Small plants that load presses, lathes and packing lines need a compact six-axis robot arm for handling parts of a few kilograms. It stands beside wet machines, runs two shifts, and must be hosed down. Cables on the outside of such arms snag and wear, so supply and tool lines should run inside as far as they can.

We sell the arm with our existing control cabinet, which supplies 200 V three-phase power, 24 V and 5 V through one plug-in lead. We expect to build 1,500 a year. We are machine builders with our own metal shop. It cannot generate spiral bevel or hypoid teeth, and our fitters assemble by hand.

| Target or limit | Value |
|---|---|
| Payload | 7 kg, centre up to 100 mm ahead of the tool face and 50 mm off its axis |
| Reach, base axis to wrist centre | 723 mm |
| Mass | at most 40 kg |
| Top speed, base turn and tool turn | at least 400 and 800 °/s; the base may slow with a stretched, loaded arm |
| Travel, base turn and wrist bend | at least ±150° and ±100° |
| Repeatability at the tool face | ±0.05 mm |
| Environment | IP67, 0 to 45 °C |
| Fixed base, without mating plug | within 220 × 350 mm |
| Floor | four M10 on a 160 mm square |
| Tool face | ISO 9409-1-31.5-4-M5, with a clear passage of at least 18 mm for tool lines |
| Services at the forearm | ten 24 V signal wires, two 4 mm air lines |
| Position memory | six months without power; battery change without loss |
| Works cost | at most €8,000 without cabinet |

## Design

## What 7 kg at full stretch asks of each axis

I number the axes J1 to J6 from floor to tool. J2 stands 50 mm ahead of J1. The upper arm is 330 mm, the elbow rises 45 mm and the forearm is 340 mm long, so the reach is 50 + 330 + √(45² + 340²) = 723 mm. The tool face lies 73 mm beyond the wrist centre.

The worst load centre is 853 mm from J2: 7 × 9.81 × 0.853 = 59 N m. The links add about as much again by estimate. At J5 the lever is √(173² + 50²) = 180 mm, which gives 12.4 N m.

| Axis | Held at the limit, N m | Rated / peak, N m | Total ratio | Top speed, °/s |
|---|---|---|---|---|
| J1 | none, upright | 70 / 127 | 80 | 450 |
| J2 | 116 (estimate) | 134 / 204 | 100 | 380 |
| J3 | 51 (estimate) | 61 / 96 | 75 | 520 |
| J4 | 12.4 from payload | 23 / 34 | 71 | 550 |
| J5 | 12.4 from payload | 18 / 23 | 70 | 550 |
| J6 | 3.4 from payload | 9.7 / 16 | 22.3 | 1,000 |

The motors turn at 6,500 rpm, so J1 could reach 6,500 × 6 / 80 = 488 °/s. J1 only accelerates: the payload alone has 7 × 0.903² = 5.7 kg m² about it. The controller slows J1 with a stretched, loaded arm, to keep the tilt on its reducer's bearing below 258 N m.

## Keeping the joints hollow and the arm narrow

| Choice | Taken | Rejected, and why |
|---|---|---|
| Motor position | beside the joint, with a toothed belt | In line at J2, a 132 mm motor behind the reducer would end 216 mm from the middle; the cover's crown ends at 106. At J1 and J4 it would also block the harness. |
| J2 and J3 support | hub between two cheeks | With one cheek, the reducer's bearing alone takes J1's 127 N m as tilt. |
| J5 gear | bare strain wave set, 12.5 mm deep | A closed unit is 55.5 mm long and 84 across; the cheek's end is about 80 high. |
| J6 drive | pinion on the J5 axis, hollow crown wheel | A motor on the tool axis adds 100 mm and blocks the passage. Spiral bevel teeth are beyond our shop. |
| Link castings | gravity dies with sand cores | A billet for the base alone weighs 2.77 × 1.86 × 1.89 × 2.7 = 26 kg, most of it paid for and then turned to chips. |

The second cheek carries a hollow journal with a 60 × 78 × 10 bearing. At J2 it stands 68.5 mm from the reducer's output face, so 127 N m puts at most 1.9 kN on it, against a rating of 11.4 kN. It floats endways, so the reducer alone locates the hub. The journal's 50 mm bore takes the harness on the right, and belt and reducer stay on the left.

One bumper on the upper arm's front meets the shoulder at the end of J2's forward travel. A second on the hub would reach only 77 mm from the axis, inside the fork's 79 mm hollow, and meet nothing.

Strain wave gears at J1 to J5 serve the repeatability. J1's motor stands upright 83 mm behind the axis, partly in a rear box, which leaves the joint's middle free for cables.

## A wrist that bends 120° round an open bore

The forearm's cheeks are 84 mm apart. The wrist's front ring is 82 across and must swing between them, which leaves 1 mm a side before casting scatter and paint. If these use it up, the cheeks' inner faces must be milled.

The crown wheel has 52 teeth to the pinion's 10, with a face from 24 to 30 mm radius. At the peak the teeth carry 16 / 0.027 = 0.59 kN. Their flank pressure is about 1,500 MPa by estimate, so both gears are case-hardened 16MnCr5. That is about this steel's endurance limit, so flank and root life have yet to be worked out. They are lapped as a pair, and a shim sets the mesh. Bending J5 rolls one gear round the other; the controller cancels this.

A sleeve with a 20 mm bore keeps tool lines off the gear. It is pressed aluminium in aluminium, because an acetal seat would loosen in the cold.

## Joints that must not slip

At the J2 reducer's flange, twelve M4 screws at 4 kN and a friction of 0.15 hold 12 × 4 × 0.15 × 51 = 367 N m, against a peak of 204. At its output the 52 mm screw circle gives only 12 × 4 × 0.15 × 26 = 187 N m, so friction alone misses the 204. The dowel has play, so the anaerobic sealant must carry the other 17 N m, which has to be proven before release. The J5 flexspline takes six M3: 6 × 3 × 0.15 × 9.5 = 26 N m against 23. Two pins back them up. Diamond pins clock parts that a pilot already centres, because they allow for scatter in hole spacing.

## Pieces at 1,500 a year

| Pieces | Material | Process |
|---|---|---|
| Base, shoulder, upper arm, elbow, forearm, wrist body | A356 | gravity die cast round sand cores, milled, painted |
| Six side covers, elbow cap | PC-ABS | injection moulded |
| Rear, bottom and socket plates, hatch, wrist lids | 5052-H32 | laser cut, painted |
| Motor plates; stop block | S235; S355 | laser cut |
| J1 hub, journals, J5 housing | C45 | turned, ground, hard chromed |
| J5 cover and input shaft, wrist ring, J3 stop pin | C45 | turned, blackened |
| J4 hub, pinion carrier | 7075-T6 | turned, hard anodised |
| J4 input tube, J4 and J6 sleeves | 6061-T6 | turned; J6 sleeve anodised |
| J1 sleeve, tube guard | acetal | turned from tube |
| Pinion, crown wheel | 16MnCr5 | turned, teeth hobbed or milled, hardened |
| Tool flange | 42CrMo4 | turned, seal track hardened and ground, blackened |
| Gaskets | foam, NBR | die cut |
| Battery board | FR4 | etched, assembled |

The castings have nominal 5 mm walls and 1.5° draft. Cores make them hollow, and so stiff for their mass. Covers are 2.5 mm thick and sit on foam; steel bushes take the screw load and set the squeeze. Motors, reducers, belts, pulleys, bearings and seals are bought. Three motor ratings share two frame sizes, and J4 to J6 share one motor and one plate.

## Thirteen lines through four joints

The harness starts as thirteen lines, 18.5 mm across, in J1's 24 mm sleeve. Seven lines, 12.2 mm across, remain in J4's 16 mm sleeve. It is gripped on both sides of each joint, so the twist stays between grips. Signal and air lines end at a socket and ports on the forearm. From there tool lines cross to the wrist in the open, then run through its bore.

Two 2.4 Ah cells feed the encoders through diodes. One lasts 2,400 / 0.3 = 8,000 hours, and either can be changed while the other holds the count.

## Building it, and getting back in

J1's reducer, hub and sleeve go into the base first, then the shoulder, screwed from below. The upper arm is set in its fork; reducer and journal slide in from the two sides. The elbow follows in the same way. Then come J4's gear, the forearm, the wrist with its shims, the remaining motors, harness and covers. The dowels that clock the reducers' outputs are pressed into link or hub on the bench, so pressing them does not load the reducers' bearings.

Slotted plates tension the belts. The J4 belt is changed over a break connector under the elbow cap. The J1 belt has to pass over the harness's rear end, which makes it slow to change.

## Check against the brief

| Target | Verdict |
|---|---|
| Payload | static torque within the rating at every axis; J2 is closest, 116 of 134 N m, partly estimated; motor heat under closed covers at 45 °C to be worked out; cycle to be tested |
| Two shifts | life not shown: reducers, belts and bearings to be calculated from the cycle; harness, twisted ±190° in about 0.2 m at J4, to be run to failure |
| Reach | met, 723 mm |
| Mass | to be weighed; by estimate castings 12.2 + motors 7.7 + reducers 6.5 + all else 8.0 = 34.4 kg |
| Speeds | met, 450 and 1,000 °/s against 400 and 800, with the permitted slowing at J1 |
| Travel | met, ±170° and ±120° against ±150° and ±100°; J1's stronger stops must leave it ±150° |
| Repeatability | to be tested |
| IP67, 0 to 45 °C | to be tested |
| Hosing down | open: wrist ring, tool flange, stop block, foot bolts and their washers, earth screws and grease plug are blackened steel and would rust; they need plating or stainless steel |
| Fixed base | met, 186 × 314 mm with connector, within 220 × 350 |
| Floor and tool face | met, 160 mm square for M10 and four M5 on 31.5 mm; passage 20 mm against 18 |
| Forearm services | met, ten-pole socket and two ports for 4 mm tube |
| One plug-in lead | met, 70 of 72 poles used |
| Position memory | met by calculation, 11 months on one cell |
| Works cost | not costed, quotes still to be gathered; cast links, shared motors, the bare J5 set and the crown wheel serve it |

Weak spots, all still open:

- The stops bear the drives' peak torque and a slow overrun, not a full-speed run-in with payload, so after a controller fault the arm or its load could strike someone. Before release the stops of J1 to J3 must be made, and proven, to halt the arm with 7 kg at full speed unaided, which may cost J1 some of its travel beyond ±150°. That need is missed: for each joint the energy, the buffer's stroke and the force on the stop and its casting have yet to be worked out. At J1 the payload alone brings ½ × 5.7 × 7.85² = 176 J. The model still has the weaker stops at all three joints.
- J6 may have up to 2 arc minutes of play, which is 0.03 mm at 50 mm off the tool axis. If the arm then misses ±0.05 mm, J6 needs a closer mesh.
- A few thick bosses in the base, upper arm and forearm may hold small voids; the first castings will be cut open there, and any boss with voids must be cored thinner.

design.py (build123d, millimetres) builds the pieces and their assembly, and ends with product, the parts list, where each made piece names the folder of its shop programs. Its other words: bodies: what moves as one, the first standing still; joins: how the copies of a body hold; joints: a tree, each at 0 in the pose drawn; couples: gears, screws, belts and cables; cables: drawn only; order: each copy with the way it comes from, and how far; show: about six seconds of the product at work; stands: false if it is held, hung or bolted down; mounted: what a wall, door or bench holds; yearly: how many are made in a year; spec: the ratings, loads, sizes and flows of such a product; drives: what moves each axis; tools: tool points with their payload; tolerances: datums, sizes and fits that matter, by piece. Part 1 of 5:

FILE: design.py
"""Six-axis arm with a hollow wrist: 7 kg at 723 mm."""

import math
from collections import defaultdict, namedtuple
from contextlib import contextmanager
from functools import cache
from itertools import accumulate

from build123d import *


# Each link is drawn in its own frame: x forward, y to the robot's left, z up, with the upper arm upright and the forearm level.
# An outline is a list of circles (x, z, radius) that a band runs round anticlockwise; a negative radius is a hollow.
FRONT, BACK, LEFT, RIGHT, UP, DOWN = (1, 0, 0), (-1, 0, 0), (0, 1, 0), (0, -1, 0), (0, 0, 1), (0, 0, -1)

# ---- Skeleton and pose
J2_X, J2_Z = 50, 345
UPPER_ARM, ELBOW_RISE, FOREARM, FLANGE_X = 330, 45, 340, 73
POSE = {"J1": -12, "J2": -18, "J3": 31, "J4": 0, "J5": 0, "J6": 0}  # right-handed about z, y, y, x, y, x
RANGE = {"J1": (-170, 170), "J2": (-80, 135), "J3": (-190, 63), "J4": (-190, 190), "J5": (-120, 120), "J6": (-360, 360)}
# J1, J2 and J3 meet a urethane stop within about a degree past each end. The controller brakes before that. The stops bear the drives' peak torque and a
# slow overrun, not a run-in at full speed; each is changed with the joint in place, after one or two screws.

# ---- Threads, castings and mouldings
# Cap screws are of class 12.9. Those that hold a moulding go in dry; the others are set with locking fluid, which also seals threads that run through a wall.
# The flanges of units, journals and the wrist are shut with anaerobic sealant, which carries torque with the screws' friction.
PITCH = {3: 0.5, 4: 0.7, 5: 0.8, 6: 1, 8: 1.25, 10: 1.5, 14: 1.5}
CLEAR = {3: 3.4, 4: 4.5, 5: 5.5, 6: 6.6, 10: 11}
CAP_HEAD = {3: (5.5, 2.5), 4: (7, 3), 5: (8.5, 4), 6: (10, 5), 8: (13, 6), 10: (16, 8)}  # ISO 4762: head, key
BUTTON_HEAD = {3: (5.7, 1.65, 2), 4: (7.6, 2.2, 2.5), 5: (9.5, 2.75, 3)}  # ISO 7380: head, its height, key
DRAFT = 1.5
LEAN = math.tan(math.radians(DRAFT))
WALL, STOCK = 5, 1.5  # of the castings
RIM = 6.5  # land under a gasket
COVER_WALL = 2.5
GASKET, GASKET_SHEET, FOAM_SHEET = 0.8, 1, 1.2  # as squeezed; as cut from rubber, for plates, and from foam, for mouldings
DEEP_GASKET, DEEP_FOAM = 2, 3  # the same under the upper arm's covers and the bottom plate, which bow between their screws
GASKET_WIDE, LEDGE = 4.5, 2.5  # a gasket's band; a cover under a screw's head
LIMITER = {3: (4.6, 3.3), 4: (5.6, 4.3)}  # the steel bush in that ledge, which takes the screw's load and sets the foam's squeeze
SCREW_LAND, LAND_T = 5, 4  # what a gasket's land round a screw is wider than the head, and its thickness
INSERT_D, INSERT_L, INSERT_BOSS = 5, 6, (9, 2)  # the boss round it, and how far that stands proud
FORK_EDGE = 3
FIT, PRESS, TIGHT = 0.04, 0.08, 0.02  # off a pilot; on a sleeve or a pulley's knurled seat; at a bearing's ring (m5 and N7; less at the pinion's), a diamond pin's shank (s6) or the stop pin
SLIDE, METAL_PRESS = 0.01, 0.04  # off a shaft that slides in a bearing's ring (g6); on a metal sleeve or post
CLAMP, BARB = 0.04, 0.3  # what a shim is picked to nip a ring by; the height of a sleeve's barb
DOWEL_IN, DOWEL_HOLE = 5, 6  # how deep a dowel stands in a blind hole, and that hole
DOWEL_SLIP = 0.02  # a unit's output slides (E7) onto a dowel that is pressed into its link or hub on the bench, so that no press loads its bearing
# What a pilot or a round dowel centres is clocked by a diamond pin, whose relief takes up the scatter of the distance between the two
Diamond = namedtuple("Diamond", "d shank head land")
FLANGE_PINS, CUP_PIN, SPLINE_PIN = {d: Diamond(d, DOWEL_IN, 7, 1) for d in (3, 4)}, Diamond(3, DOWEL_IN, 3, 1), Diamond(3, 3, 9, 0.6)  # for the units, and J5's two splines
DIAMOND_WAIST = 0.75  # across the relief, as a share of the diameter
INDEX = (3, 3.5)  # each joint has a hole on either side, which a two-pin gauge spans at the joint's zero
RETAINER = (9, 3.2, 0.8)  # ISO 7093 M3: a washer that laps over a bearing's ring
WASHER, NUT = (10, 5.3, 1), (8, 4.7, 6.2)  # ISO 7089 and ISO 7040, M5; the nut across its flats, to its collar and in all
FOOT_WASHER = (20, 10.5, 2)  # ISO 7089, M10
LEAD_IN, LEAD_ANGLE = 2.5, 25  # the cone over which a seal's lip rides onto its track. Steel tracks are ground and hard chromed, or hardened
Band = namedtuple("Band", "wide wall legs")
NYLON_BAND, LINED_BAND, CLIP_REACH, CLIP_HOLE = Band(12, 1.4, 2.8), Band(12, 2.3, 1.6), 8, 5.3  # of a P-clip; from its screw to its loop
CLIPS = {13: 18, 11: 16, 9: 14, 7: 12}  # the bore that squeezes a bundle of so many lines
HEX_POST, TIE = (8, 20, 8, 10), (4.8, 1.3, 8, 7.9, 5.6)  # an M5 standoff: across its flats, length, stud, thread; a cable tie's strap and head
PLAY = 0.9  # between the parts of a bought unit, on the diameter

# ---- Strain wave units, with flanges to order. The flange's input face lies on z = 0
Unit = namedtuple("Unit", "od thick pcd screws m body below output lip out_d out_pcd out_screws out_m bore shaft in_d in_pcd end")
UNIT_25 = Unit(115, 9, 102, 12, 4, 90, 8, 40.5, 3, 76, 52, 12, 4, 29, 35, 42, 35.5, 14)
UNIT_20 = Unit(91, 8, 84, 12, 3, 74, 7, 37.5, 3, 62, 46, 8, 4, 21, 26, 34, 27.5, 13)
UNIT_17 = Unit(84, 7, 74, 12, 3, 64, 28.5, 20, 3, 54, 40, 12, 3, 20, 24, 32, 25.5, 35.5)
PILOT = 2  # how deep an output stands in its link
# J5 has no room for a unit: it is built round a bare flat cup set of size 17
SPLINE_D, SPLINE_T, SPLINE_PCD, SPLINE_SCREWS = 60, 5, 54, 8  # the circular spline
CUP_D, CUP_L, CUP_WALL, CUP_BOSS, CUP_PCD, CAM_BORE = 43, 12.5, 0.4, (27.2, 2), 19, 8  # the flexspline and its boss; the wave generator's bore
CAM_FLATS = 7  # across the two flats in that bore, which drive it

# ---- Servo motors: square of the frame, length with brake and encoder, pilot, bolt circle, shaft, its length, and the radius of its key or flat
Motor = namedtuple("Motor", "watts frame length pilot pcd shaft reach grip flange m brake")
MOTOR_600 = Motor(600, 60, 132, 50, 70, 14, 30, 9, 7, 5, 28)
MOTOR_400 = MOTOR_600._replace(watts=400, length=114)
MOTOR_150 = Motor(150, 40, 100, 30, 46, 8, 21, 3.5, 6, 4, 24)
KEY, KEY_AT, KEYWAY_PLAY = (5, 20), 17, 0.3  # DIN 6885 A; its middle, from the flange; the room over it
ENCODER, PLUG_BACK = 22, 13  # the encoder's length; from the motor's tail to its sockets
# The two angled plugs of a motor: the nose along and across the motor, how far it stands off the middle, and its pins. Neither nose goes into the other's socket.
Plug = namedtuple("Plug", "nose off pin pins")
PLUGS = {"Power plug": Plug((13, 12), 4.5, 1, [(a, b) for a in (-4.5, -0.5, 4.5) for b in (-2.5, 2.5)]),
         "Encoder plug": Plug((14, 7), -7, 0.6, [(a, b) for a in (-3, -1, 1, 3) for b in (-1, 1)])}
SOCKET_BOX, SOCKET_SUNK, PLUG_DEEP, PLUG_KEY = (18, 24, 6.5), 2, 5, 2  # the sockets' block; its face under the frame; their depth; the corner that keys them
HOOD, LATCH = (15, 8.5, 5), (6, 1.2, 0.6)  # a plug's length, its height and that of its lead; a latch's width, thickness and barb

# ---- HTD belts, 5M and 3M, and their pulleys. rib and groove: the round of a tooth or a gap, its height, and the blend at its foot
Tooth = namedtuple("Tooth", "pitch width face land back rib groove flange hub hub_d set_m")
HTD5 = Tooth(5, 9, 10, 0.57, 1.17, (1.49, 2.06, 0.43), (1.6, 2.2, 0.48), 1.2, 7.5, 30, 5)
HTD3 = Tooth(3, 6, 7.5, 0.38, 0.8, (0.87, 1.17, 0.26), (0.95, 1.28, 0.28), 1, 7, 16, 3)
HTD3_WIDE = HTD3._replace(width=9, face=9.5)
Belt = namedtuple("Belt", "tooth teeth driver driven")
BELTS = {"J1": Belt(HTD5, 66, 25, 40), "J2": Belt(HTD5, 85, 36, 36), "J3": Belt(HTD5, 104, 32, 30),
         "J4": Belt(HTD3, 76, 34, 48), "J5": Belt(HTD3, 132, 30, 42), "J6": Belt(HTD3_WIDE, 104, 14, 60)}


def pitch_radius(tooth, teeth):
    return teeth * tooth.pitch / math.tau


def centres(belt):
    """The distance between the pulleys at which a belt is tight."""
    step = pitch_radius(belt.tooth, belt.driven) - pitch_radius(belt.tooth, belt.driver)
    free = (belt.teeth - (belt.driver + belt.driven) / 2) * belt.tooth.pitch / 2
    apart = free
    for _ in range(8):
        apart = (free - step * math.asin(step / apart)) / math.cos(math.asin(step / apart))
    return apart


def polar(r, angle, about=(0, 0)):
    return about[0] + r * math.cos(math.radians(angle)), about[1] + r * math.sin(math.radians(angle))


def ring(pcd, count, about=(0, 0), start=0.5):
    """A bolt circle; its first hole stands that share of a step off the first axis."""
    return [polar(pcd / 2, 360 * (k + start) / count, about) for k in range(count)]


def clip_offset(d):
    return d / 2 + CLIP_REACH


def clip_rise(d, band=LINED_BAND):
    return d / 2 + band.wall


def both(spots):
    """Spots and their images across the first axis."""
    return [(a, s * b) for a, b in spots for s in (1, -1)[:1 + bool(b)]]


# ---- Base
FOOT, FOOT_T, FOOT_R, FOOT_WAIST, FOOT_BOLTS = 93, 13, 12, 85, 80
BED = 3  # the foot's four bolts are drawn only this far into the bed
DRUM_R, DRUM_FLAT, DRUM_TOP = (91, 98), 83, 189
BOX_X, BOX_HALF, BOX_Z = -179, 66, (4, 183)
DATUM_X, DATUM_HALF = 95.5, 30
EARTH_AT, EARTH_Y = (34, 19), 87
STOP_NOSE, STOP_BODY, STOP_T = (-108.5, 5.5), (-119.5, -147, 29), 12  # the block that the shoulder's lug meets: its nose's tip and half width; its ends and half width
STOP_SCREWS, STOP_PAD, J1_INDEX = both([(-133, 15)]), (10, 10, 2.5), (-101, 0)
BASE_FLOOR, BOTTOM_SEAT, BOTTOM_T, BOTTOM_LAND = 12.5, 8, 3, 11
BOTTOM_OPENING = [(0, 0, 70), (-110, 40, 12), (-110, -40, 12)]
BOTTOM_SCREWS = both([(75.5, 0), *[polar(75.5, 32 * k) for k in (1, 2, 3)], (-50, 68), (-92, 61), (-127.5, 40), (-127.5, 0)])  # about 42 apart
REAR_OPENING, REAR_FRAME = (54, 18, 169), 14  # half width, bottom, top; depth of its frame
REAR_SCREWS = [(y, z) for y in (-60, 60) for z in (14, 93, 173)]
REAR_PLATE, REAR_T = (68, 2, 185), 6
CONNECTOR_AT, CONNECTOR_CUT, CONNECTOR_HOLES, CONNECTOR_IN = (-30, 95), (35, 85), (32, 103), 10  # size 16 B bulkhead housing
CONNECTOR_FLANGE, CONNECTOR_HOOD = (43, 113, 4), (43, 93, 29)
REAR_PORTS, VENT_AT = [(-28, 28), (-14, 28)], (-42, 28)
HATCH_AT, HATCH, HATCH_WINDOW = (24.5, 93), (61, 152, 3), (43, 134)  # it carries the cells and their board
HATCH_SCREWS = [(HATCH_AT[0] + y, HATCH_AT[1] + z) for y in (-26, 26) for z in (-71, 0, 71)]
BOARD_AT, BOARD, BOARD_T, BOARD_HOLES = (HATCH_AT[0], 141), (40, 36), 1.6, (32, 28)
BOARD_SOCKETS, BOARD_TOP = [(-8, -11), (8, -11), (0, 6.5)], 19.6  # two cells in, the six encoders out; their plugs' height
CELLS, CELL = [(13, 53), (36, 84)], (15, 50)
STANDOFF, STUD_L, EARTH_STUD = (4.2, 12, 5), 16, (-40, 160)  # a board's standoff and the depth of its thread; the M5 studs
LUG = (9.5, 0.8, 4.9, 7.3, 17.8)  # a ring terminal: ring, its thickness, sleeve, and the sleeve's ends
J1_SEAT, DECK = 147, (133, -68)  # the unit's seat; the deck's underside and its rear edge
DECK_WING = (23, -122)  # from this half width that edge runs out along the box's walls, to this x
DECK_RELIEF, BELT_WAY = (140, 110), 37  # under the unit's screws the deck is hollowed to this height and diameter, and over the belt to this half width
J1_MOTOR, J1_FACE = (-centres(BELTS["J1"]), 0), 121
J1_POSTS = both([(-40, 54), (-58, 38)])  # a short key reaches their screws through the rear opening
DECK_NOTCH = 56  # round the motor's pulley, so that the belt passes over its flange
J1_CLIP, CLIP_POST, CLIP_POST_HOLE = polar(clip_offset(CLIPS[13]), 135, polar(40, 225)), (7.1, 25), 7.05  # on an M5 standoff in the motor's plate
HUB_D, HUB_PLAY, HUB_Z, HUB_PCD, HUB_SCREWS = 140, 0.12, (182, 194), 126, 8
HUB_SPOTS = ring(HUB_PCD, HUB_SCREWS, start=0.5 - POSE["J1"] * HUB_SCREWS / 360)  # they are driven through the deck's holes
HUB_DOWEL = (HUB_PCD / 2, 0)
J1_SEAL = (HUB_D, 154, 5)
J1_SLEEVE = (27, 24, 124)  # seat, bore, lower end

# ---- Shoulder
J2_AT = (J2_X, J2_Z)
DISC_R, DISC_Z = 107, (190, 202)
SKIRT = (72, 237)  # radius and height at which the disc's cone ends
LUG_R, LUG_HALF = 116, 9
SHOULDER_GAP, SHOULDER_SEAM = 52, 84
SHOULDER_BACK = [(170, 225, -100), (*J2_AT, 69), (150, 212, 218)]
SHOULDER_SIDE = [(62, 199, 4), *SHOULDER_BACK, (-64, 199, 4)]
SHOULDER_FORK = [(-110, 440, 20), (-110, 302, 20), (-18, 272, -16), (*J2_AT, 79), (58, 246, -12), (150, 243, 20), (150, 440, 20)]
SHOULDER_RIM = [(62, 208.5, 5), *SHOULDER_BACK, (-63.5, 208.5, 5)]
SHOULDER_CROWN = [(58, 210, 5), (170, 225, -107), (*J2_AT, 57), (150, 212, 210), (-57, 210, 5)]
SHOULDER_SCREWS = [(62, 208.5), (76, 271), polar(64, -10, J2_AT), polar(64, 58, J2_AT), polar(64, 130, J2_AT), (-44, 300), (-63.5, 208.5)]
SHOULDER_INSERTS = [(13, 278), (-12, 278)]
SHOULDER_TOP = 106
SHOULDER_CREASE = (152, 196, 138, 0.31)  # centre, radius, slope of the facet inside it
CHEEK = 9  # where a unit or a journal is screwed on
J2_SEAT = SHOULDER_GAP + CHEEK
J2_MOTOR = polar(centres(BELTS["J2"]), 235, J2_AT)
J2_POSTS = [(20, 224), (20, 262), (-28, 285)]
J2_RELIEF = (11, 12.5)  # for the head of a motor screw: across, and deep under the plate's seat
J2_CLIP, J2_CLIP_Y = (54, 268), 69
CHEEK_RUN = J2_CLIP[0] - clip_offset(CLIPS[11])
TIE_POST, TIE_Y = (CHEEK_RUN + 14.5, -42, 229), -47  # the harness is tied to a standoff where it comes out of J1
BACK_STOPS = [(-31, y, 288.5) for y in (-26, 26)]  # the seats of the two bumpers that the upper arm leans back on

# ---- Upper arm
J3_AT = (0, UPPER_ARM)
ARM_HUB, ARM_GAP, ARM_SEAM = 50, 59, 87
ARM_TOP = [(444, 205, -400), (*J3_AT, 57), (533, 205, 600)]
ARM_SIDE = [(0, 0, 67), (92, 74, -50), (3, 145, 42), *ARM_TOP, (-15, 150, 51.5), (-112, 66, -60)]
ARM_RIM = [(2, 140, 43), *ARM_TOP, (-15, 148, 51.5)]
ARM_CROWN = [(2, 140, 34), (444, 205, -408), (*J3_AT, 47), (533, 205, 592), (-15, 148, 43.5)]
ARM_WAIST = [(-110, -100, 20), (110, -100, 20), (110, 190, 20), (2, 140, -44), (-15, 148, -52.5), (-128, 200, 20)]
ARM_SCOOP = [(-140, 400, 45), (-140, 235, 45), (-3, 164, -26), (84, 142, 45), (150, 140, 45), (150, 400, 45)]
ARM_BLEND, ARM_EDGE, SCOOP_R = 12, 4, 35
SCOOP_RIB = (5, 3, 188)  # width, height and upper end of the rib down the scoop's middle
ARM_SCREWS = [(40.5, 143), (52.5, UPPER_ARM), (0, 382.5), (-52.5, UPPER_ARM), (-62, 152), (-13, 101.5)]
ARM_INSERTS = [(-15, 194), (-54, 194)]
ARM_CROWN_TOP = 106
ARM_CREASE = (500, 125, 500, 0.24)
STUDS, STUD_Y = [(42, 95)], 39  # seat of the bumper that meets the shoulder's front
BUMPERS = {"Long bumper": (12, 14, 5.5), "Back bumper": (20, 14, 3.5)}  # diameter, height, and height under its screw's head
STUD_FLAT = 13  # the side of the square that is milled under one
STUD_BOSS = (10, 13, 5)  # behind it: diameter, length, and the web to the side wall; it is slim enough for the walls to feed it
J3_SEAT = ARM_GAP + CHEEK
J3_MOTOR = polar(centres(BELTS["J3"]), 264.5, J3_AT)
J3_POSTS = [(22, 140), (22, 176), (-30, 188)]
ARM_CLIPS = {11: (28, -71, 166), 9: (17, -76, 235)}  # below and above the place where J3's leads leave the harness
WEB = {"J2": 7, "J3": 6}  # between an output and its screws' heads
UNIT_SEAL = {"J2": (90, 104, 7), "J3": (74, 88, 7)}
JOURNAL_BEARING, JOURNAL_SEAL = (60, 78, 10), (65, 78, 4)
JOURNAL_FLANGE, JOURNAL_PCD, JOURNAL_BORE = (90, 5), 79, 50
JOURNAL_DEEP, FLOAT = 16, 0.5  # from a hub's face to the bearing's shoulder; how far the journal can slide each way in it
# J3's stop: a pin with a urethane sleeve is screwed through the right cheek, under the cover, and runs in an arc of the elbow's face. It bends before the castings give
STOP_R, STOP_ANGLE, TRACK, OVERRUN = 48.5, -60, (13, 11), 0.5  # the arc's width and depth; degrees past the range
STOP_M, STOP_COLLAR, STOP_HEX, STOP_BUFFER = 14, (19, 5.5), (13, 6), (12, 8, 12)  # the pin's thread, collar and hexagon; its sleeve
STOP_AT = polar(STOP_R, STOP_ANGLE, J3_AT)

# ---- Elbow
ELBOW_HALF, ELBOW_HIGH, ELBOW_CORNER = 57, 55, 22
ELBOW_HUB_R = (57, 71)  # at the cheeks and in the middle
ELBOW_FRONT, ELBOW_BACK, ELBOW_LOW = 90.5, -59, -40
CAP_ROWS = [(0, 57, -40, 100), (15, 56, -39, 95.5), (28, 53, -37, 85), (38, 47, -33, 69), (43, 37, -24, 48)]  # depth, half width, bottom, top
CAP_SCREWS = [(s * y, z) for s in (-1, 1) for y, z in ((43, -28), (48, 72))]
J4_AT = (0, ELBOW_RISE)
J4_SEAT, J4_FACE, J4_BELT_X = 68.5, -50, -60
J4_MOTOR = (0, ELBOW_RISE - centres(BELTS["J4"]))
J4_BEARING, J4_RETAINERS = (40, 52, 7), ring(59, 2, J4_AT, 0.25)  # it takes the belt's pull, and floats in its bore, so that the unit alone locates the tube
GUARD, GUARD_SEAT = (41, 38), (60, -35)  # the still tube that keeps the harness off the spinning one; the boss that it is pressed in, and its end
J4_TUBE, J4_SLEEVE, J4_SEAL = (36, 32), (18, 16, -66), (70, 90, 7)
ELBOW_WINDOW, ELBOW_BULKHEAD, GROMMET_LIP = (-40, 56, 19), 9, 1.5  # for the harness
PLUG_SLOTS = [(-15, 15, -34.5, -7), (-41, 0, -16, 2)]  # the J4 motor slides in with its leads plugged: under it for the plugs, and beside it for the leads
CAP_POSTS, CAP_POST_X = [(-42, 36), (36, 20)], -55.5  # standoffs under the cap, for the break connector and the clip after it
BREAK, BREAK_Y, BREAK_EAR = (24, 17, 17), -31, (12, 2.5)  # each half of that connector, which parts the harness to change the J4 belt; its socket's ear
BREAK_NOSE = Plug((BREAK[1] - 3, BREAK[0] - 4), 0, 0, [])

# ---- Forearm, about the J4 axis
J5_AT = (FOREARM, 0)
FOREARM_BACK, FOREARM_GAP, FOREARM_SEAM, FOREARM_R = 91.5, 42, 52, 40
FOREARM_BELLY = (190, 51, 600)  # where it is highest at the seam, how high, and the radius of that sweep
FOREARM_SWELL = [(0, 1), (18, 0.94), (34, 0.78), (45, 0.45), (FOREARM_SEAM + STOCK, -0.11)]  # the share of the crown that is left at y
CROTCH = 272
FOREARM_FORK = [(400, -90, 20), (400, 90, 20), (258, 88, 20), (CROTCH - 40, 27, -40), (CROTCH - 40, -27, -40), (258, -88, 20)]
FOREARM_SCREWS = both([(FOREARM + 36, 0), (96.5, 0), (336, 36), (262, 42.5), (190, 46.5), (106, 41.5)])
FOREARM_INSERTS = [(259, 24), (235, 24)]
FOREARM_TOP, FOREARM_STEP = 68, 3
FOREARM_CREASE = (110, -198, 234, -0.33)
DIMPLE_AT, DIMPLE = (288, 2), (26, 14, 2.2)
SOCKET_AT, FOREARM_FLAT, SOCKET_PLATE, SOCKET_HOLES = (209, 0), 56, (46, 44, 3), (37, 35)
SOCKET, SOCKET_FLANGE, SOCKET_SCREWS = (20, 11, 10), (28, 3), (21, 21)  # diameter, height over and depth under the plate
PORT, PORT_DEEP = (12, 2.5, 10), 8.5  # head, its height, length of the M8 thread; the wall that it stands in
AIR_PORTS, PORT_PLUGS = [(178, 0), (162, 0)], [(146, 0), (130, 0), (175, 17)]
FOREARM_WEB, PLUG_D = 102.5, 48
WEB_SWELL = [(25, 104), (28, 102.4), (40, 101.5), (66, 98)]  # radius and x of the back wall's inside, which thickens toward the J4 screws
FOREARM_WINDOW = (112, 330, 28)  # ends and half height of the core's prints
CHEEK_POCKET = [(*J5_AT, 34), (250, 33, 8), (250, -33, 8)]
WRIST_FACE = 42  # of the two wrist motors
J5_MOTOR, J6_MOTOR = [(FOREARM - centres(BELTS[j]), 0) for j in ("J5", "J6")]
SMALL_POSTS = [(a, b) for a in (-13, 13) for b in (-28, 28)]  # round a 40 mm motor
J5_SEAT, J5_BEARING, J5_BEARING_Y = 46.5, (50, 62, 6), 45.5
CUP_BEARING, SHAFT_BEARING, TIP_BEARING = (25, 37, 7), (10, 19, 5), (5, 11, 5)  # under the flexspline; at the pulley and the tip of its input shaft
J5_SEAL, CARRIER_SEAL, SHAFT_SEAL = (48, 58, 4), (J5_BEARING[0], 58, 4), (12, SHAFT_BEARING[1], 3)

# ---- Wrist, about its centre
WRIST_HALF, WRIST_R, WRIST_FRONT, WRIST_TOP = 40.5, 37, 38, 38.5
WRIST_ROOM = (27, 33)  # to the right and to the left
LID, LID_X, LID_HOLES = (30, 50, 1.5), 2, (20, 40)
RING_R, RING_FRONT, RING_PCD = 41, 57, 73
GREASE_Y, GREASE_ANGLE, GREASE_PLUG = 26, -58, (5, 6)  # the J6 gear's filling hole, and its plug's thread and length
RING_SCREWS = [(y, z) for y, z in ring(RING_PCD, 12, start=0) if abs(z) > 1]  # none at the two sides
J6_BEARING, J6_BEARING_X, J6_SEAL = (40, 65, 10), 36, (56, 64, 5)
FLANGE_D, FLANGE_STEP, FLANGE_PCD = 56, 66, 48
TOOL_SPIGOT, TOOL_BORE, TOOL_PCD = 40, 20, 31.5  # ISO 9409-1-31.5-4-M5
WRIST_SLEEVE = (23, 20, -35, 44)  # seat, bore, its two ends
O_RING, O_RING_GROOVE = (23, 2), (26.4, 2.7)  # between the flange and the sleeve's nose, squeezed 15%
MODULE, PRESSURE, SHIFT, BACKLASH = 1, 25, 0.7, 0.01
PINION_TEETH, CROWN_TEETH = 10, 52
CROWN_R, CROWN_TIP, CROWN_BACK, CROWN_HUB, CROWN_BORE, CROWN_PCD = (24, 30), 4.65, (10, 14), 46, 25, 32
CROWN_KNEE, CROWN_THROAT, CROWN_ROOT = 6.25, 0.52, 0.5  # a flank ends at this x or at this half width, over a round root of this depth
CROWN_SECTIONS = (23.8, 24.3, 25, 26, 27, 28, 29, 30.2)  # radii at which a gap is drawn
# Shims, picked on assembly: one sets the mesh to under 2 arc minutes of play, one nips the J6 bearing's outer ring, one preloads the two J5 bearings
MESH_SHIM, RING_SHIM, CARRIER_SHIM = 0.3, 0.2, 0.2
PINION_Y, PINION_D, PINION_TIP, PINION_END = (23, 31.5), 7, 13, 63.8
PINION_COLLAR = (8.8, 32)  # it holds the teeth off the bearing's outer ring
PINION_BEARING, PINION_BEARINGS, PINION_SEAL = (PINION_D, 22, 7), (PINION_COLLAR[1], 44), (10, 18, 4)
PINION_SQUARE, PINION_THREAD = (5.5, 55.5), (5, 56.9)  # across the flats and their end; the thread and its start
CARRIER_PILOT, CARRIER_PCD, CARRIER_COLLAR, CARRIER_SUNK = 32, 40, (54, 1), 4
HOUSING_LIP, HOUSING_BORE, COVER_T, COVER_BOSS, DRUM = (34, 1), 45, 2, 23, (32, 25)  # round the J5 set, and the drum that its pulley sits on
# The wave generator's thrust goes outward through a spacer and the shaft's bearing to a lip of the cover, and inward through a picked shim to the tip's bearing
COVER_LIP, LIP_GAP, SEAL_GAP, END_PLAY = (16.5, 0.6), 0.4, 0.3, 0.05  # that lip; from it to the drum; from the seal to the bearing; what the shim leaves
WRIST_BELT_Y = {"J5": 59.5, "J6": 57.75}

# ---- Motor plates: motor, thickness, screws about the motor, their size, the way in which the slots run, their lobes, standoffs
Plate = namedtuple("Plate", "motor thick posts m angle lobe standoffs", defaults=([],))
PLATES = {"J1": Plate(MOTOR_400, 5, [(x - J1_MOTOR[0], y) for x, y in J1_POSTS], 6, 0, 9, [(J1_CLIP[0] - J1_MOTOR[0], J1_CLIP[1])]),
          "J2": Plate(MOTOR_600, 5, [(x - J2_MOTOR[0], J2_MOTOR[1] - z) for x, z in J2_POSTS], 4, -55, 8),
          "J3": Plate(MOTOR_400, 5, [(x - J3_MOTOR[0], J3_MOTOR[1] - z) for x, z in J3_POSTS], 4, -84.5, 8),
          "small": Plate(MOTOR_150, 4, SMALL_POSTS, 3, 0, 6)}
SLOT_TRAVEL = 3


# ---- Sketches and bodies that many pieces use

def wrap(circles, inset=0.0):
    """The arcs (start, middle, end) of an outline; straight tangents join them."""
    circles = [(x, y, r - inset) for x, y, r in circles]
    leave = [math.atan2(b[1] - a[1], b[0] - a[0]) - math.acos((a[2] - b[2]) / math.dist(a[:2], b[:2])) for a, b in zip(circles, circles[1:] + circles[:1])]
    arcs = []
    for (x, y, r), first, last in zip(circles, leave[-1:] + leave, leave):
        turn = (last - first) % math.tau - (math.tau if r < 0 else 0)
        arcs.append([(x + r * math.cos(first + turn * t), y + r * math.sin(first + turn * t)) for t in (0, 0.5, 1)])
    return arcs


def outline(circles, inset=0.0):
    arcs = wrap(circles, inset)
    edges = [e for arc, then in zip(arcs, arcs[1:] + arcs[:1]) for e in (Edge.make_three_point_arc(*arc), Edge.make_line(arc[2], then[0]))]
    return Face(Wire(edges))


def side(y):
    """The plane of a side view at y."""
    return Plane.XZ.offset(-y)


def oblong(x0, x1, y0, y1, r):
    return [(x1 - r, y0 + r, r), (x1 - r, y1 - r, r), (x0 + r, y1 - r, r), (x0 + r, y0 + r, r)]


def slab(circles, half, inset=0.0, draft=DRAFT):
    """An outline drawn out to y = -half and half, where it has its size; it is drafted from the parting at y = 0."""
    with BuildPart() as body:
        extrude(side(0) * outline(circles, inset - half * math.tan(math.radians(draft))), amount=half, taper=draft)
        mirror(about=Plane.XZ)
    return body.part


def blade(circles, half, radius, inset=0.0):
    """The room between two cheeks: an outline drawn out both ways, with its edges rounded."""
    with BuildPart() as body:
        extrude(side(half - inset) * outline(circles, inset), amount=2 * (half - inset))
        fillet(body.faces().filter_by(Plane.XZ).edges(), radius - inset)
    return body.part


def rounded_cut(body, tool, radius):
    """What a tool leaves of a body that is alike on both sides, with the new edges rounded."""
    half = body & block(-500, 500, 0, 200, -500, 500)
    with BuildPart() as cut:
        add(half)
        add(tool, mode=Mode.SUBTRACT)
        fillet(new_edges(half, tool, combined=cut.part).filter_by(lambda e: e.center().Y > 0.1), radius)
        mirror(about=Plane.XZ)
    return cut.part


def faceted(crown, crease):
    """The height of a facet that falls away from a crown inside the circle of its crease (outside, if the slope is negative)."""
    cx, cz, r, slope = crease

    def height(x, z):
        far = math.dist((x, z), (cx, cz))
        return crown(cx + (x - cx) * r / far, cz + (z - cz) * r / far) - slope * (r - far)
    return height


def crowned(rim, crown, seam, heights, wall=0.0):
    """A cover's body on the left side: a rounded band rises from the rim at the seam to the crown's outline, under its heights:
    the crown, a facet that falls away from it, and maybe a lower face that the facet ends on. With wall, it is the room inside."""
    def trace(circles, counts=None):
        arcs = wrap(circles, wall)
        edges = [e for arc, then in zip(arcs, arcs[1:] + arcs[:1]) for e in (Edge.make_three_point_arc(*arc), Edge.make_line(arc[2], then[0]))]
        counts = counts or [max(round(e.length / 9), 3 if e.geom_type == GeomType.CIRCLE else 1) for e in edges]
        return [e @ (k / n) for e, n in zip(edges, counts) for k in range(n)], counts

    outer, counts = trace(rim)
    inner = trace(crown, counts)[0]
    inner = [b + (a - b) * min(0.6 * wall / (a - b).length, 0.3) for a, b in zip(outer, inner)]
    knots = [0, *accumulate((b - a).length for a, b in zip(outer, outer[1:] + outer[:1]))]
    tops = [min(heights[0](p.X, p.Y), max(h(p.X, p.Y) for h in heights[1:])) - wall for p in inner]
    rings = [Wire([Edge.make_spline([(a.X + (b.X - a.X) * f, seam + (top - seam) * g, a.Y + (b.Y - a.Y) * f) for a, b, top in zip(outer, inner, tops)], periodic=True, parameters=knots)])
             for f, g in ((0, 0), (0.09, 0.31), (0.28, 0.59), (0.58, 0.82), (1, 1), (1.45, 1.16))]
    band = Shell.make_loft(rings)
    low, high = band.edges().filter_by(lambda e: e.is_closed).sort_by(Axis.Y)
    lid = Wire([Edge.make_spline([(a.X + (b.X - a.X) * 1.5, max(tops) + 15, a.Y + (b.Y - a.Y) * 1.5) for a, b in zip(outer, inner)], periodic=True, parameters=knots)])
    box = band.bounding_box()

    def above(height, past):
        grid = [[Vector(x := box.min.X - past + (box.size.X + 2 * past) * i / 12, height(x, z := box.min.Z - past + (box.size.Z + 2 * past) * k / 12) - wall, z) for k in range(13)] for i in range(13)]
        return Solid.extrude(Face.make_surface_from_array_of_points(grid, tol=0.02), (0, 200, 0))

    with BuildPart() as body:
        add(Solid(Shell([Face(Wire([low])), *band.faces(), *Shell.make_loft([Wire([high]), lid], ruled=True).faces(), Face(lid)])).fix())
        add(above(heights[0], 3), mode=Mode.SUBTRACT)
        add(above(heights[1], 3) & above(heights[2], 5) if heights[2:] else above(heights[1], 3), mode=Mode.SUBTRACT)
    return body.part


def shell_between(outside, room, seam):
    """The moulding between an outside and the room in it, which both stand on the plane of their seam."""
    (land,), (mouth,) = [body.faces().filter_by(GeomType.PLANE).filter_by(lambda f: abs(seam.to_local_coords(f.center()).Z) < 0.01) for body in (outside, room)]
    faces = [f for body, flat in ((outside, land), (room, mouth)) for f in body.faces() if not f.is_same(flat)]
    return Solid(Shell(faces + list((land - mouth).faces()))).fix()


def seat(at, way, across=None):
    """A place at a point with its z along a way."""
    return Plane(at, across or (LEFT if way[0] else FRONT), way).location


def at_x(x, spots):
    return [(x, y, z) for y, z in spots]


def at_y(y, spots):
    return [(x, y, z) for x, z in spots]


def at_z(z, spots):
    return [(x, y, z) for x, y in spots]


def rods(starts, way, d, length, taper=0.0):
    """Round bars from those points along a way, d across where they start."""
    bar = Solid.make_cone(d / 2, d / 2 - length * math.tan(math.radians(taper)), length) if taper else Solid.make_cylinder(d / 2, length)
    return [seat(p, way) * bar for p in starts]


def block(x0, x1, y0, y1, z0, z1):
    return Solid.make_box(x1 - x0, y1 - y0, z1 - z0, Plane((x0, y0, z0)))


def roof(low, high, reach=130):
    """All between two heights, which hold at y = 0 and close in to both sides by the draft."""
    fall = reach * LEAN
    section = Wire.make_polygon([(-400, 0, low), (-400, reach, low + fall), (-400, reach, high - fall), (-400, 0, high), (-400, -reach, high - fall), (-400, -reach, low + fall)])
    return Solid.extrude(Face(section), (800, 0, 0))


def hull(circles):
    """The outline round the outside of some circles."""
    reach = lambda a: max(circles, key=lambda c: c[0] * math.cos(a) + c[1] * math.sin(a) + c[2])
    return list(dict.fromkeys(reach(math.radians(k + 0.3)) for k in range(360)))


def corners(sizes, about=(0, 0)):
    return [(about[0] + s * sizes[0] / 2, about[1] + t * sizes[1] / 2) for s, t in ((1, -1), (1, 1), (-1, 1), (-1, -1))]


def panel(sizes, r, about=(0, 0)):
    return [(*p, r) for p in corners((sizes[0] - 2 * r, sizes[1] - 2 * r), about)]


# ---- What is machined. way: the side from which the cutter comes; depths count from the mouth
Facing = namedtuple("Facing", "way level above", defaults=(None,))  # all beyond that plane comes off, or all from a height up
Pocket = namedtuple("Pocket", "way level circles height")  # an outline, in the two other coordinates, down to that level
Seat = namedtuple("Seat", "way at d depth lead", defaults=(0.5,))  # a round seat with a lead-in
Trough = namedtuple("Trough", "way at d core depth lead", defaults=(0,))  # a seat round a core that stays
Holes = namedtuple("Holes", "way spots d depth")  # drilled, with a flat end or right through
Pins = namedtuple("Pins", "way spots d depth")  # reamed H7
Taps = namedtuple("Taps", "way spots m depth blind", defaults=(True,))


def view(way, level):
    """The plane square to a way in which an outline's two coordinates count."""
    return Plane.YZ.offset(level) if way[0] else side(level) if way[1] else Plane.XY.offset(level)


def cutter(profile):
    """A solid of revolution from (radius, depth) points."""
    return Solid.revolve(Face(Wire.make_polygon([(r, 0, -depth) for r, depth in [(0, profile[0][1]), *profile] + [(0, profile[-1][1])] * bool(profile[-1][0])])), 360, Axis.Z)


def pilot_depth(tap):
    return tap.depth + 2 * PITCH[tap.m]


def removed(cut):
    """The solids that a machined feature takes away."""
    if isinstance(cut, Facing):
        return [Solid.extrude(view(cut.way, cut.level) * Pos(0, 600 + cut.above if cut.above else 0) * Face.make_rect(1200, 1200), Vector(cut.way) * 50)]
    if isinstance(cut, Pocket):
        return [Solid.extrude(view(cut.way, cut.level) * outline(cut.circles), Vector(cut.way) * cut.height)]
    if isinstance(cut, Seat):
        r = cut.d / 2
        return [seat(cut.at, cut.way) * cutter([(r + cut.lead, -0.2), (r + cut.lead, 0), (r, cut.lead), (r, cut.depth)] if cut.lead else [(r, -0.2), (r, cut.depth)])]
    if isinstance(cut, Trough):
        r, core = cut.d / 2, cut.core / 2
        inner, outer = [[(at + s * cut.lead, -0.2), *[(at + s * cut.lead, 0), (at, cut.lead)] * bool(cut.lead), (at, cut.depth)] for at, s in ((core, -1), (r, 1))]
        return [seat(cut.at, cut.way) * Solid.revolve(Face(Wire.make_polygon([(x, 0, -depth) for x, depth in inner + outer[::-1]])), 360, Axis.Z)]
    if isinstance(cut, (Holes, Pins)):
        tool = cutter([(cut.d / 2, -0.2), (cut.d / 2, cut.depth)])
    elif cut.blind:
        r = (cut.m - PITCH[cut.m]) / 2
        tool = cutter([(cut.m / 2, -0.2), (cut.m / 2, cut.depth), (r, cut.depth), (r, pilot_depth(cut)), (0, pilot_depth(cut) + r * math.tan(math.radians(20)))])
    else:
        tool = cutter([(cut.m / 2, -0.2), (cut.m / 2, cut.depth + 0.2)])
    return [seat(p, cut.way) * tool for p in cut.spots]


def machine(cuts):
    """Takes the features off the part that is being built, one after the other."""
    for cut in cuts:
        add(removed(cut), mode=Mode.SUBTRACT)


def cored(cuts):
    """The large seats as they are cast: with stock on wall and floor."""
    return [seat(c.at, c.way) * cutter([(c.d / 2 - STOCK, -4), (c.d / 2 - STOCK, c.depth - STOCK)]) for c in cuts if isinstance(c, Seat) and c.d > 20 and c.depth > 3]


def threads(cuts):
    return [{"male": False, "d": c.m, "pitch": PITCH[c.m], "from": list(p), "to": list(Vector(p) - Vector(c.way) * c.depth)} for c in cuts if isinstance(c, Taps) for p in c.spots]


def contour(steps, inside=False, edge=0.4):
    """The outside or the bore of a turned piece as (radius, z) points, from steps (diameter, from, to), with its edges broken.
    A step may go on with the lengths of the lead-ins at its two ends: 0 leaves an edge sharp, and None breaks it."""
    points, out = [], -1 if inside else 1
    for k, (d, a, b, *leads) in enumerate(steps):
        for z, along, near, lead in zip((a, b), (1, -1), (k - 1, k + 1), leads or (None, None)):
            broken = not 0 <= near < len(steps) or out * (d - steps[near][0]) > 3 * edge
            deep, long = (edge * broken,) * 2 if lead is None else (lead * math.tan(math.radians(LEAD_ANGLE)), lead)
            points += [(d / 2 - out * deep, z), (d / 2, z + along * long)][::along] if long else [(d / 2, z)]
    return points


def section(turned):
    """The half section of a turned piece: its steps outside, then those of its bore."""
    outside, bore = turned
    points = contour(outside) + (contour(bore, True)[::-1] if bore else [(0, outside[-1][2]), (0, outside[0][1])])
    return Face(Wire.make_polygon([(r, 0, z) for r, z in points]))


# ---- The six castings. Each is a body that leaves its die along y, less a sand core, and then machined

def unit_screws(unit, about=(0, 0)):
    return ring(unit.pcd, unit.screws, about)


def output_screws(unit, about=(0, 0)):
    return ring(unit.out_pcd, unit.out_screws, about)


def dowel_spot(pcd, about=(0, 0)):
    """Between two screws of a bolt circle."""
    return ring(pcd, 1, about, 0)


def index(way, spot):
    """A hole for the zeroing gauge, begun just clear of the surface."""
    return Holes(way, [spot], *INDEX)


def plate_outline(plate, grow=0.0):
    lobes = [(*p, 5.5 + grow) for p in ring(plate.motor.pcd, 4)]
    return hull(lobes + [(*p, plate.lobe + grow) for p in plate.posts])


def plate_bed(plate, motor):
    """Where a plate slides on a left cheek."""
    return [(motor[0] + x, motor[1] - y, r) for x, y, r in plate_outline(plate, 2.5)][::-1]


def motor_window(motor, about, way, level, depth):
    return Solid.extrude(view(way, level) * outline(panel((motor.frame + 4, motor.frame + 4), motor.frame / 8, about)), Vector(way) * -depth)


def cover_taps(seam, screws, m, depth, above=None):
    return [c for way in (LEFT, RIGHT) for c in (Facing(way, way[1] * seam, above), Taps(way, at_y(way[1] * seam, screws), m, depth))]


def cover_bosses(seam, screws, m, d, depth):
    """Each widens at the seam to a land for the gasket."""
    return [r for way in (LEFT, RIGHT) for wide, deep in ((d, depth), (CAP_HEAD[m][0] + SCREW_LAND, LAND_T)) for r in rods(at_y(way[1] * (seam - deep), screws), way, wide, deep + 20)]


def cheek_cuts(unit, about, gap, seam):
    """A fork's two cheeks: the unit goes in from the left, the journal from the right."""
    y, (x, z) = gap + CHEEK, about
    return [Seat(LEFT, (x, seam, z), unit.od + 1, seam - y, 0), Seat(LEFT, (x, y, z), unit.body, CHEEK + 2), Taps(LEFT, at_y(y, unit_screws(unit, about)), unit.m, CHEEK, False),
            Pins(LEFT, at_y(y, dowel_spot(unit.pcd, about)), unit.m, DOWEL_HOLE),
            Seat(RIGHT, (x, -seam, z), JOURNAL_FLANGE[0] + 1, seam - y, 0), Seat(RIGHT, (x, -y, z), JOURNAL_SEAL[0], CHEEK + 2), Taps(RIGHT, at_y(-y, ring(JOURNAL_PCD, 6, about)), 4, CHEEK, False)]


def post_cuts(way, spots):
    """The faced and tapped end of a boss, for a clip or a standoff."""
    return [c for p in spots for c in (Seat(way, tuple(Vector(p) + Vector(way) * 2), 16, 2, 0), Taps(way, [p], 5, 10))]


def lug(spot, root, high=15):
    """A boss that looks to the right, on a web from a wall at x = root."""
    x, y, z = spot
    with BuildPart() as boss:
        extrude(side(y + 1) * outline([(x, z, 4), (root, z, 7)]), amount=high - 1, dir=LEFT)
        add(rods([(x, y - STOCK, z)], LEFT, 10, high + STOCK + 1))
    return boss.part


def output_y(unit, gap):
    return gap + CHEEK + unit.thick - unit.output

def hub_cuts(joint, unit, half):
    """A hub between two cheeks: seal and output on the left, seal and bearing on the right."""
    y, seal = output_y(unit, half + 2), UNIT_SEAL[joint]
    return [Seat(LEFT, (0, half, 0), seal[1], seal[2]), Seat(LEFT, (0, half - seal[2], 0), unit.body + 3, half - seal[2] - y - PILOT, 0),
            Seat(LEFT, (0, y + PILOT, 0), unit.out_d, PILOT), Holes(LEFT, at_y(y, output_screws(unit)), CLEAR[4], WEB[joint] + 2), Pins(LEFT, at_y(y, dowel_spot(unit.out_pcd)), unit.out_m, WEB[joint] + 3),
            Seat(RIGHT, (0, -half, 0), JOURNAL_BEARING[1] - TIGHT, JOURNAL_DEEP), Seat(RIGHT, (0, JOURNAL_DEEP - half, 0), JOURNAL_BEARING[1] - 6, 6, 0),
            Seat(RIGHT, (0, y - WEB[joint] - 2, 0), unit.out_pcd + 10, 2, 0)]


def hub_walls(joint, unit, half):
    """The metal round those seats."""
    y = output_y(unit, half + 2) - WEB[joint] - STOCK
    cup = seat((0, y, 0), RIGHT) * cutter([(unit.body / 2 + 3, 0), (unit.body / 2 + 7, 4), (unit.body / 2 + 7, half - y - 15), (UNIT_SEAL[joint][1] / 2 + WALL, half - y - 11), (UNIT_SEAL[joint][1] / 2 + WALL, half - y)])
    return [cup - rods([(0, y - 1, 0)], LEFT, unit.out_pcd - 16, 20), *rods([(0, -half, 0)], LEFT, JOURNAL_BEARING[1] + 12, JOURNAL_DEEP + 3)]


FOOT_HOLES = Holes(DOWN, at_z(0, corners((2 * FOOT_BOLTS, 2 * FOOT_BOLTS))), CLEAR[10], FOOT_T + 3)
DECK_HOLES = Holes(UP, at_z(J1_SEAT + STOCK, ring(HUB_PCD, HUB_SCREWS)), 10, J1_SEAT + 2 * STOCK - DECK[0])
BASE_CUTS = [
    Facing(DOWN, 0), Pocket(DOWN, BOTTOM_SEAT, [(x, y, r + BOTTOM_LAND + 0.5) for x, y, r in BOTTOM_OPENING], BOTTOM_SEAT + 1), Taps(DOWN, at_z(BOTTOM_SEAT, BOTTOM_SCREWS), 4, 6.5), FOOT_HOLES,
    Facing(UP, DRUM_TOP), Seat(UP, (0, 0, DRUM_TOP), J1_SEAL[1], J1_SEAL[2]), Seat(UP, (0, 0, DRUM_TOP - J1_SEAL[2]), HUB_D + 6, 10, 0), Taps(UP, at_z(DRUM_TOP, STOP_SCREWS), 10, 15.5),
    index(UP, (*J1_INDEX, DRUM_TOP)), Pins(UP, at_z(J1_SEAT, dowel_spot(UNIT_25.pcd)), UNIT_25.m, DOWEL_HOLE),
    Seat(UP, (0, 0, J1_SEAT + 2), UNIT_25.od + 3, 2, 0), Seat(UP, (0, 0, J1_SEAT), UNIT_25.body, 10), Taps(UP, at_z(J1_SEAT, unit_screws(UNIT_25)), 4, J1_SEAT - DECK_RELIEF[0], False),
    Taps(UP, at_z(J1_SEAT + STOCK, J1_POSTS), 6, J1_SEAT + 2 * STOCK - J1_FACE - PLATES["J1"].thick, False),
    Facing(BACK, BOX_X), Taps(BACK, at_x(BOX_X, REAR_SCREWS), 4, 8), Pocket(FRONT, DATUM_X, oblong(-FOOT_BOLTS, FOOT_BOLTS, -5, FOOT_T + 6, 1), 3),
    *[c for way in (LEFT, RIGHT) for c in (Seat(way, (EARTH_AT[0], way[1] * (EARTH_Y + 2), EARTH_AT[1]), 17, 2, 0), Taps(way, at_y(way[1] * EARTH_Y, [EARTH_AT]), 4, 7.5))]]
POST_SWEEP = 154  # the posts' ends are faced by a disc that goes in through the deck
EAR_CUTTER = (70, 5)  # the flats under the foot's washers are swept by a disc that comes in from each corner, and stops 1 short of the rear box
EAR_SEAT = corners((2 * (FOOT_BOLTS + 6), 2 * (BOX_HALF + 1) + EAR_CUTTER[0]))


def drum_section(z, inset=0.0):
    r = DRUM_R[0] + (DRUM_R[1] - DRUM_R[0]) * z / DRUM_TOP - inset
    blend, y = 40 - inset, DRUM_FLAT - 40
    x = math.sqrt((r - blend) ** 2 - y ** 2)
    with BuildSketch() as drum:
        Circle(r)
        Rectangle(3 * r, 2 * (y + blend), mode=Mode.INTERSECT)
        fillet(drum.vertices().filter_by(lambda v: abs(v.Y) > 1 and abs(v.X) > x), blend)
    return Pos(0, 0, z) * drum.sketch.face()


@cache
def base_body():
    ear = FOOT - FOOT_R
    half = [(FOOT - 10, 0, 12), (ear, ear, FOOT_R), (ear - 22, FOOT_WAIST + 10, -10), (22 - ear, FOOT_WAIST + 10, -10), (-ear, ear, FOOT_R)]
    with BuildPart() as foot:
        extrude(Pos(0, 0, -5) * outline(half + [(-x, -y, r) for x, y, r in half]), amount=FOOT_T + 10)
        add(roof(-1 - FOOT * LEAN, FOOT_T + 0.9 + FOOT * LEAN), mode=Mode.INTERSECT)
    with BuildPart() as box:
        add(slab(oblong(BOX_X - 6, -20, *BOX_Z, 5), BOX_HALF))
        fillet(box.faces().filter_by(Plane.XZ).edges(), 4)
        add(slab(oblong(BOX_X - 1, 0, -20, 220, 5), BOX_HALF + 2), mode=Mode.INTERSECT)
    with BuildPart() as base:
        loft([drum_section(4), drum_section(DRUM_TOP + 5)], ruled=True)
        add(slab(oblong(STOP_BODY[1] - 1, -DRUM_R[0], BOX_Z[1] - 4, DRUM_TOP + 10, 3), STOP_BODY[2] + 1))
        add(roof(-10, DRUM_TOP + 1 + DRUM_FLAT * LEAN), mode=Mode.INTERSECT)
        add([box.part, foot.part])
        add(slab(oblong(FOOT - 6, DATUM_X + 1, 0.5, FOOT_T, 1), DATUM_HALF))
        add([r for way in (LEFT, RIGHT) for r in rods(at_y(way[1] * (DRUM_FLAT - 3), [EARTH_AT]), way, 17, EARTH_Y - DRUM_FLAT + 4, 5)])
    return base.part


@cache
def base_core():
    wide, low, high = REAR_OPENING
    with BuildPart() as deck:
        with BuildSketch(Plane.XY.offset(DECK[0])):
            left = [(110, 100), (DECK_WING[1], 100), (DECK_WING[1], BOX_HALF - WALL + 1), (DECK[1], DECK_WING[0])]
            Polygon(*left, *[(x, -y) for x, y in left[::-1]], align=None)
        extrude(amount=J1_SEAT + STOCK - DECK[0])
        add([*rods([(0, 0, DECK_RELIEF[0])], DOWN, DECK_RELIEF[1], 10), block(DECK_WING[1], 0, -BELT_WAY, BELT_WAY, DECK[0] - 1, DECK_RELIEF[0])], mode=Mode.SUBTRACT)
        add(rods(at_z(DECK[0] - 1, [J1_MOTOR]), UP, DECK_NOTCH, 20), mode=Mode.SUBTRACT)
        add(rods(at_z(J1_FACE + PLATES["J1"].thick - STOCK, J1_POSTS), UP, 14, 20))
    with BuildPart() as core:
        loft([drum_section(BASE_FLOOR, WALL), drum_section(HUB_Z[0] - 4, WALL)], ruled=True)
        extrude(Plane.YZ.offset(BOX_X + REAR_FRAME) * outline(oblong(WALL - BOX_HALF, BOX_HALF - WALL, BASE_FLOOR, HUB_Z[0] - 4, 8)), amount=-BOX_X - 40)
        add(deck.part, mode=Mode.SUBTRACT)
        add(rods(at_z(BOTTOM_SEAT, BOTTOM_SCREWS), UP, 10.5, 11.5), mode=Mode.SUBTRACT)
        add([r for way in (LEFT, RIGHT) for r in rods(at_y(way[1] * (DRUM_FLAT - 8), [EARTH_AT]), way, 11, 6)], mode=Mode.SUBTRACT)
        add(rods(at_z(DRUM_TOP - 23, STOP_SCREWS), UP, 20, 14), mode=Mode.SUBTRACT)
        extrude(Plane.YZ.offset(BOX_X - 20) * outline(oblong(-wide, wide, low, high, 12)), amount=REAR_FRAME + 22)
        extrude(Pos(0, 0, -20) * outline(BOTTOM_OPENING), amount=40)
        add(cored(BASE_CUTS) + rods([(0, 0, DRUM_TOP)], UP, J1_SEAL[1] - 2 * STOCK, 22))
    return core.part


def make_base():
    with BuildPart() as base:
        add(base_body())
        add(base_core(), mode=Mode.SUBTRACT)
        machine([DECK_HOLES, *BASE_CUTS])
        add(rods([(0, 0, J1_FACE + PLATES["J1"].thick)], DOWN, POST_SWEEP, 5) + rods(at_z(FOOT_T, EAR_SEAT), UP, *EAR_CUTTER), mode=Mode.SUBTRACT)
    return base.part


# The J2 motor's upper front screw slides into this relief of the roof when the belt is slackened
HEAD_RELIEF = Seat(LEFT, *at_y(J2_SEAT, [polar(SLOT_TRAVEL / 4, -PLATES["J2"].angle, ring(MOTOR_600.pcd, 4, J2_MOTOR)[0])]), *J2_RELIEF, 0)
SHOULDER_CUTS = [
    Facing(DOWN, DISC_Z[0]), Seat(DOWN, (0, 0, DISC_Z[0]), HUB_D, HUB_Z[1] - DISC_Z[0]), Taps(DOWN, at_z(HUB_Z[1], HUB_SPOTS), 5, 9.5),
    Pins(DOWN, at_z(HUB_Z[1], [HUB_DOWEL]), 4, DOWEL_HOLE), Holes(DOWN, [(*J1_INDEX, DISC_Z[0])], INDEX[0], 20), index(UP, (J2_X, -SHOULDER_GAP - 7, J2_Z + 70)), Taps(UP, BACK_STOPS, 4, 8),
    *cover_taps(SHOULDER_SEAM, SHOULDER_SCREWS, 4, 8, DISC_Z[1] + 0.5), *cheek_cuts(UNIT_25, J2_AT, SHOULDER_GAP, SHOULDER_SEAM),
    Pocket(LEFT, J2_SEAT, plate_bed(PLATES["J2"], J2_MOTOR), SHOULDER_SEAM - J2_SEAT + 1), Taps(LEFT, at_y(J2_SEAT, J2_POSTS), 4, 8.5), HEAD_RELIEF,
    *post_cuts(RIGHT, [*at_y(-J2_CLIP_Y, [J2_CLIP]), TIE_POST])]


def skirt(inset=0.0):
    """The cone from the disc's edge up to the fork, between the cheeks."""
    foot, top = DISC_R - 3 - inset * math.sqrt(2), SKIRT[1] + 8
    edge = [(foot, DISC_Z[1] - 6), (foot, DISC_Z[1] + 1)] if not inset else [(foot - 8, DISC_Z[1]), (foot - 8, DISC_Z[1] + 9)]
    with BuildPart() as cone:
        with BuildSketch(Plane.XZ):
            Polygon((0, edge[0][1]), *edge, (SKIRT[0] - 10 - inset * math.sqrt(2), top), (0, top), align=None)
        revolve(axis=Axis.Z)
        add(block(-120, 120, 4 + 2 * inset - SHOULDER_SEAM, SHOULDER_SEAM - 4 - 2 * inset, 0, 300), mode=Mode.INTERSECT)
    return cone.part


@cache
def shoulder_body():
    with BuildPart() as cheeks:
        add(slab(SHOULDER_SIDE, SHOULDER_SEAM + STOCK))
        # Their lower corners keep within the disc, which sweeps past the stop block
        add(make_bush(2 * LUG_R, 2 * DISC_R - 1, DISC_Z[0], DISC_Z[1] + 1), mode=Mode.SUBTRACT)
    with BuildPart() as shoulder:
        with BuildSketch(Plane.XZ) as disc:
            Polygon((0, DISC_Z[0] - 6), (DISC_R, DISC_Z[0] - 6), (DISC_R, DISC_Z[1] - 1), (0, DISC_Z[1] + 3), align=None)
            fillet(disc.vertices().group_by(Axis.X)[-1].sort_by(Axis.Y)[-1], 1.5)
        revolve(axis=Axis.Z)
        add(slab(oblong(DISC_R - 12, LUG_R, DISC_Z[0] - 9, DISC_Z[1] + 1, 3), LUG_HALF, draft=8))
        add(roof(DISC_Z[0] - 1 - DISC_R * LEAN, 300), mode=Mode.INTERSECT)
        add(skirt())
        add(cheeks.part)
    return shoulder.part


@cache
def shoulder_skin():
    return rounded_cut(shoulder_body(), blade(SHOULDER_FORK, SHOULDER_GAP, 8), FORK_EDGE)


def back_stop_pads():
    return rods(BACK_STOPS, DOWN, BUMPERS["Back bumper"][0] + 2, 5, -10)


@cache
def shoulder_core():
    floor, pad = DISC_Z[1], J2_SEAT + STOCK
    with BuildPart() as bulkhead:
        add(block(-80, 130, pad - 8, pad, floor - 2, 295))
        add(motor_window(MOTOR_600, J2_MOTOR, LEFT, pad + 1, 12), mode=Mode.SUBTRACT)
        add(rods(at_y(pad - 14, J2_POSTS), LEFT, 11, 8))
    with BuildPart() as core:
        add(slab([(62, 196, 10), *SHOULDER_BACK, (-58.5, 196, 10)], SHOULDER_SEAM + 16, RIM + 16 * LEAN))
        add(block(-90, 90, -120, 120, 150, floor), mode=Mode.SUBTRACT)
        add(skirt(WALL))
        add([block(-90, 90, y, y + 50, 150, SHOULDER_RIM[0][1] + 1) for y in (-120, 70)], mode=Mode.SUBTRACT)
        add(blade(SHOULDER_FORK, SHOULDER_GAP, 8, -WALL), mode=Mode.SUBTRACT)
        add(bulkhead.part, mode=Mode.SUBTRACT)
        add(rods(at_y(SHOULDER_GAP, [J2_AT]), LEFT, 140, CHEEK + STOCK) + rods(at_y(-SHOULDER_GAP, [J2_AT]), RIGHT, JOURNAL_FLANGE[0] + 6, CHEEK + STOCK), mode=Mode.SUBTRACT)
        add(cover_bosses(SHOULDER_SEAM, SHOULDER_SCREWS, 4, 11, SHOULDER_SEAM - SHOULDER_GAP - 2), mode=Mode.SUBTRACT)
        add(rods(at_z(HUB_Z[1], HUB_SPOTS), UP, 13, 15) + rods(BACK_STOPS, DOWN, 11, 12) + rods(at_y(-SHOULDER_GAP - 2, [J2_CLIP]), RIGHT, 12, J2_CLIP_Y + STOCK - SHOULDER_GAP - 2), mode=Mode.SUBTRACT)
        add(lug(TIE_POST, SKIRT[0]), mode=Mode.SUBTRACT)
        add(cored(c for c in SHOULDER_CUTS if isinstance(c, Seat) and c.lead and c.way != DOWN) + rods([(0, 0, floor + 1)], DOWN, 100, 36))
    return core.part


def make_shoulder():
    with BuildPart() as shoulder:
        add([shoulder_skin(), *back_stop_pads()])
        add(shoulder_core(), mode=Mode.SUBTRACT)
        machine(SHOULDER_CUTS)
    return shoulder.part


ARM_CUTS = [
    *cover_taps(ARM_SEAM, ARM_SCREWS, 4, 9), *cheek_cuts(UNIT_20, J3_AT, ARM_GAP, ARM_SEAM), *hub_cuts("J2", UNIT_25, ARM_HUB),
    Pocket(LEFT, J3_SEAT, plate_bed(PLATES["J3"], J3_MOTOR), ARM_SEAM - J3_SEAT + 1), Taps(LEFT, at_y(J3_SEAT, J3_POSTS), 4, 8.5),
    *post_cuts(RIGHT, ARM_CLIPS.values()), index(RIGHT, (0, -ARM_HUB - 1, 75)), index(UP, (0, -ARM_GAP - 7, UPPER_ARM + 58)),
    Seat(RIGHT, (STOP_AT[0], -J3_SEAT - 2, STOP_AT[1]), STOP_COLLAR[0] + 7, 2, 0), Taps(RIGHT, at_y(-J3_SEAT, [STOP_AT]), STOP_M, CHEEK + 0.5, False),
    *[Taps(FRONT, [(x, STUD_Y, z)], 4, 8) for x, z in STUDS]]
STUD_CUTS = [Pocket(LEFT, STUD_Y - STUD_FLAT / 2, [(x + 6, z + s * STUD_FLAT / 2, 6) for s in (-1, 1)], ARM_SEAM) for x, z in STUDS]


def waist(inset=0.0):
    """What the hub and the neck are narrower than the cheeks."""
    with BuildPart() as tool:
        extrude(side(inset - ARM_HUB) * outline(ARM_WAIST, 1.2 - inset), amount=ARM_SEAM - ARM_HUB + 30, taper=-DRAFT)
        fillet(tool.faces().sort_by(Axis.Y)[-1].edges(), ARM_BLEND + inset)
        mirror(about=Plane.XZ)
    return tool.part


@cache
def arm_body():
    return rounded_cut(slab(ARM_SIDE, ARM_SEAM + STOCK), waist(), ARM_EDGE)


@cache
def arm_skin():
    wide, high, top = SCOOP_RIB
    with BuildPart() as rib:
        extrude(side(wide / 2) * outline(ARM_SCOOP, -1), amount=wide)
        extrude(side(wide / 2) * outline(ARM_SCOOP, high), amount=wide, mode=Mode.SUBTRACT)
        add(block(0, 100, -wide, wide, 0, top), mode=Mode.INTERSECT)
        add(slab(ARM_SIDE, ARM_SEAM, 1), mode=Mode.INTERSECT)
    with BuildPart() as arm:
        add(rounded_cut(arm_body(), blade(ARM_SCOOP, ARM_GAP, SCOOP_R), FORK_EDGE))
        add(rib.part)
    return arm.part
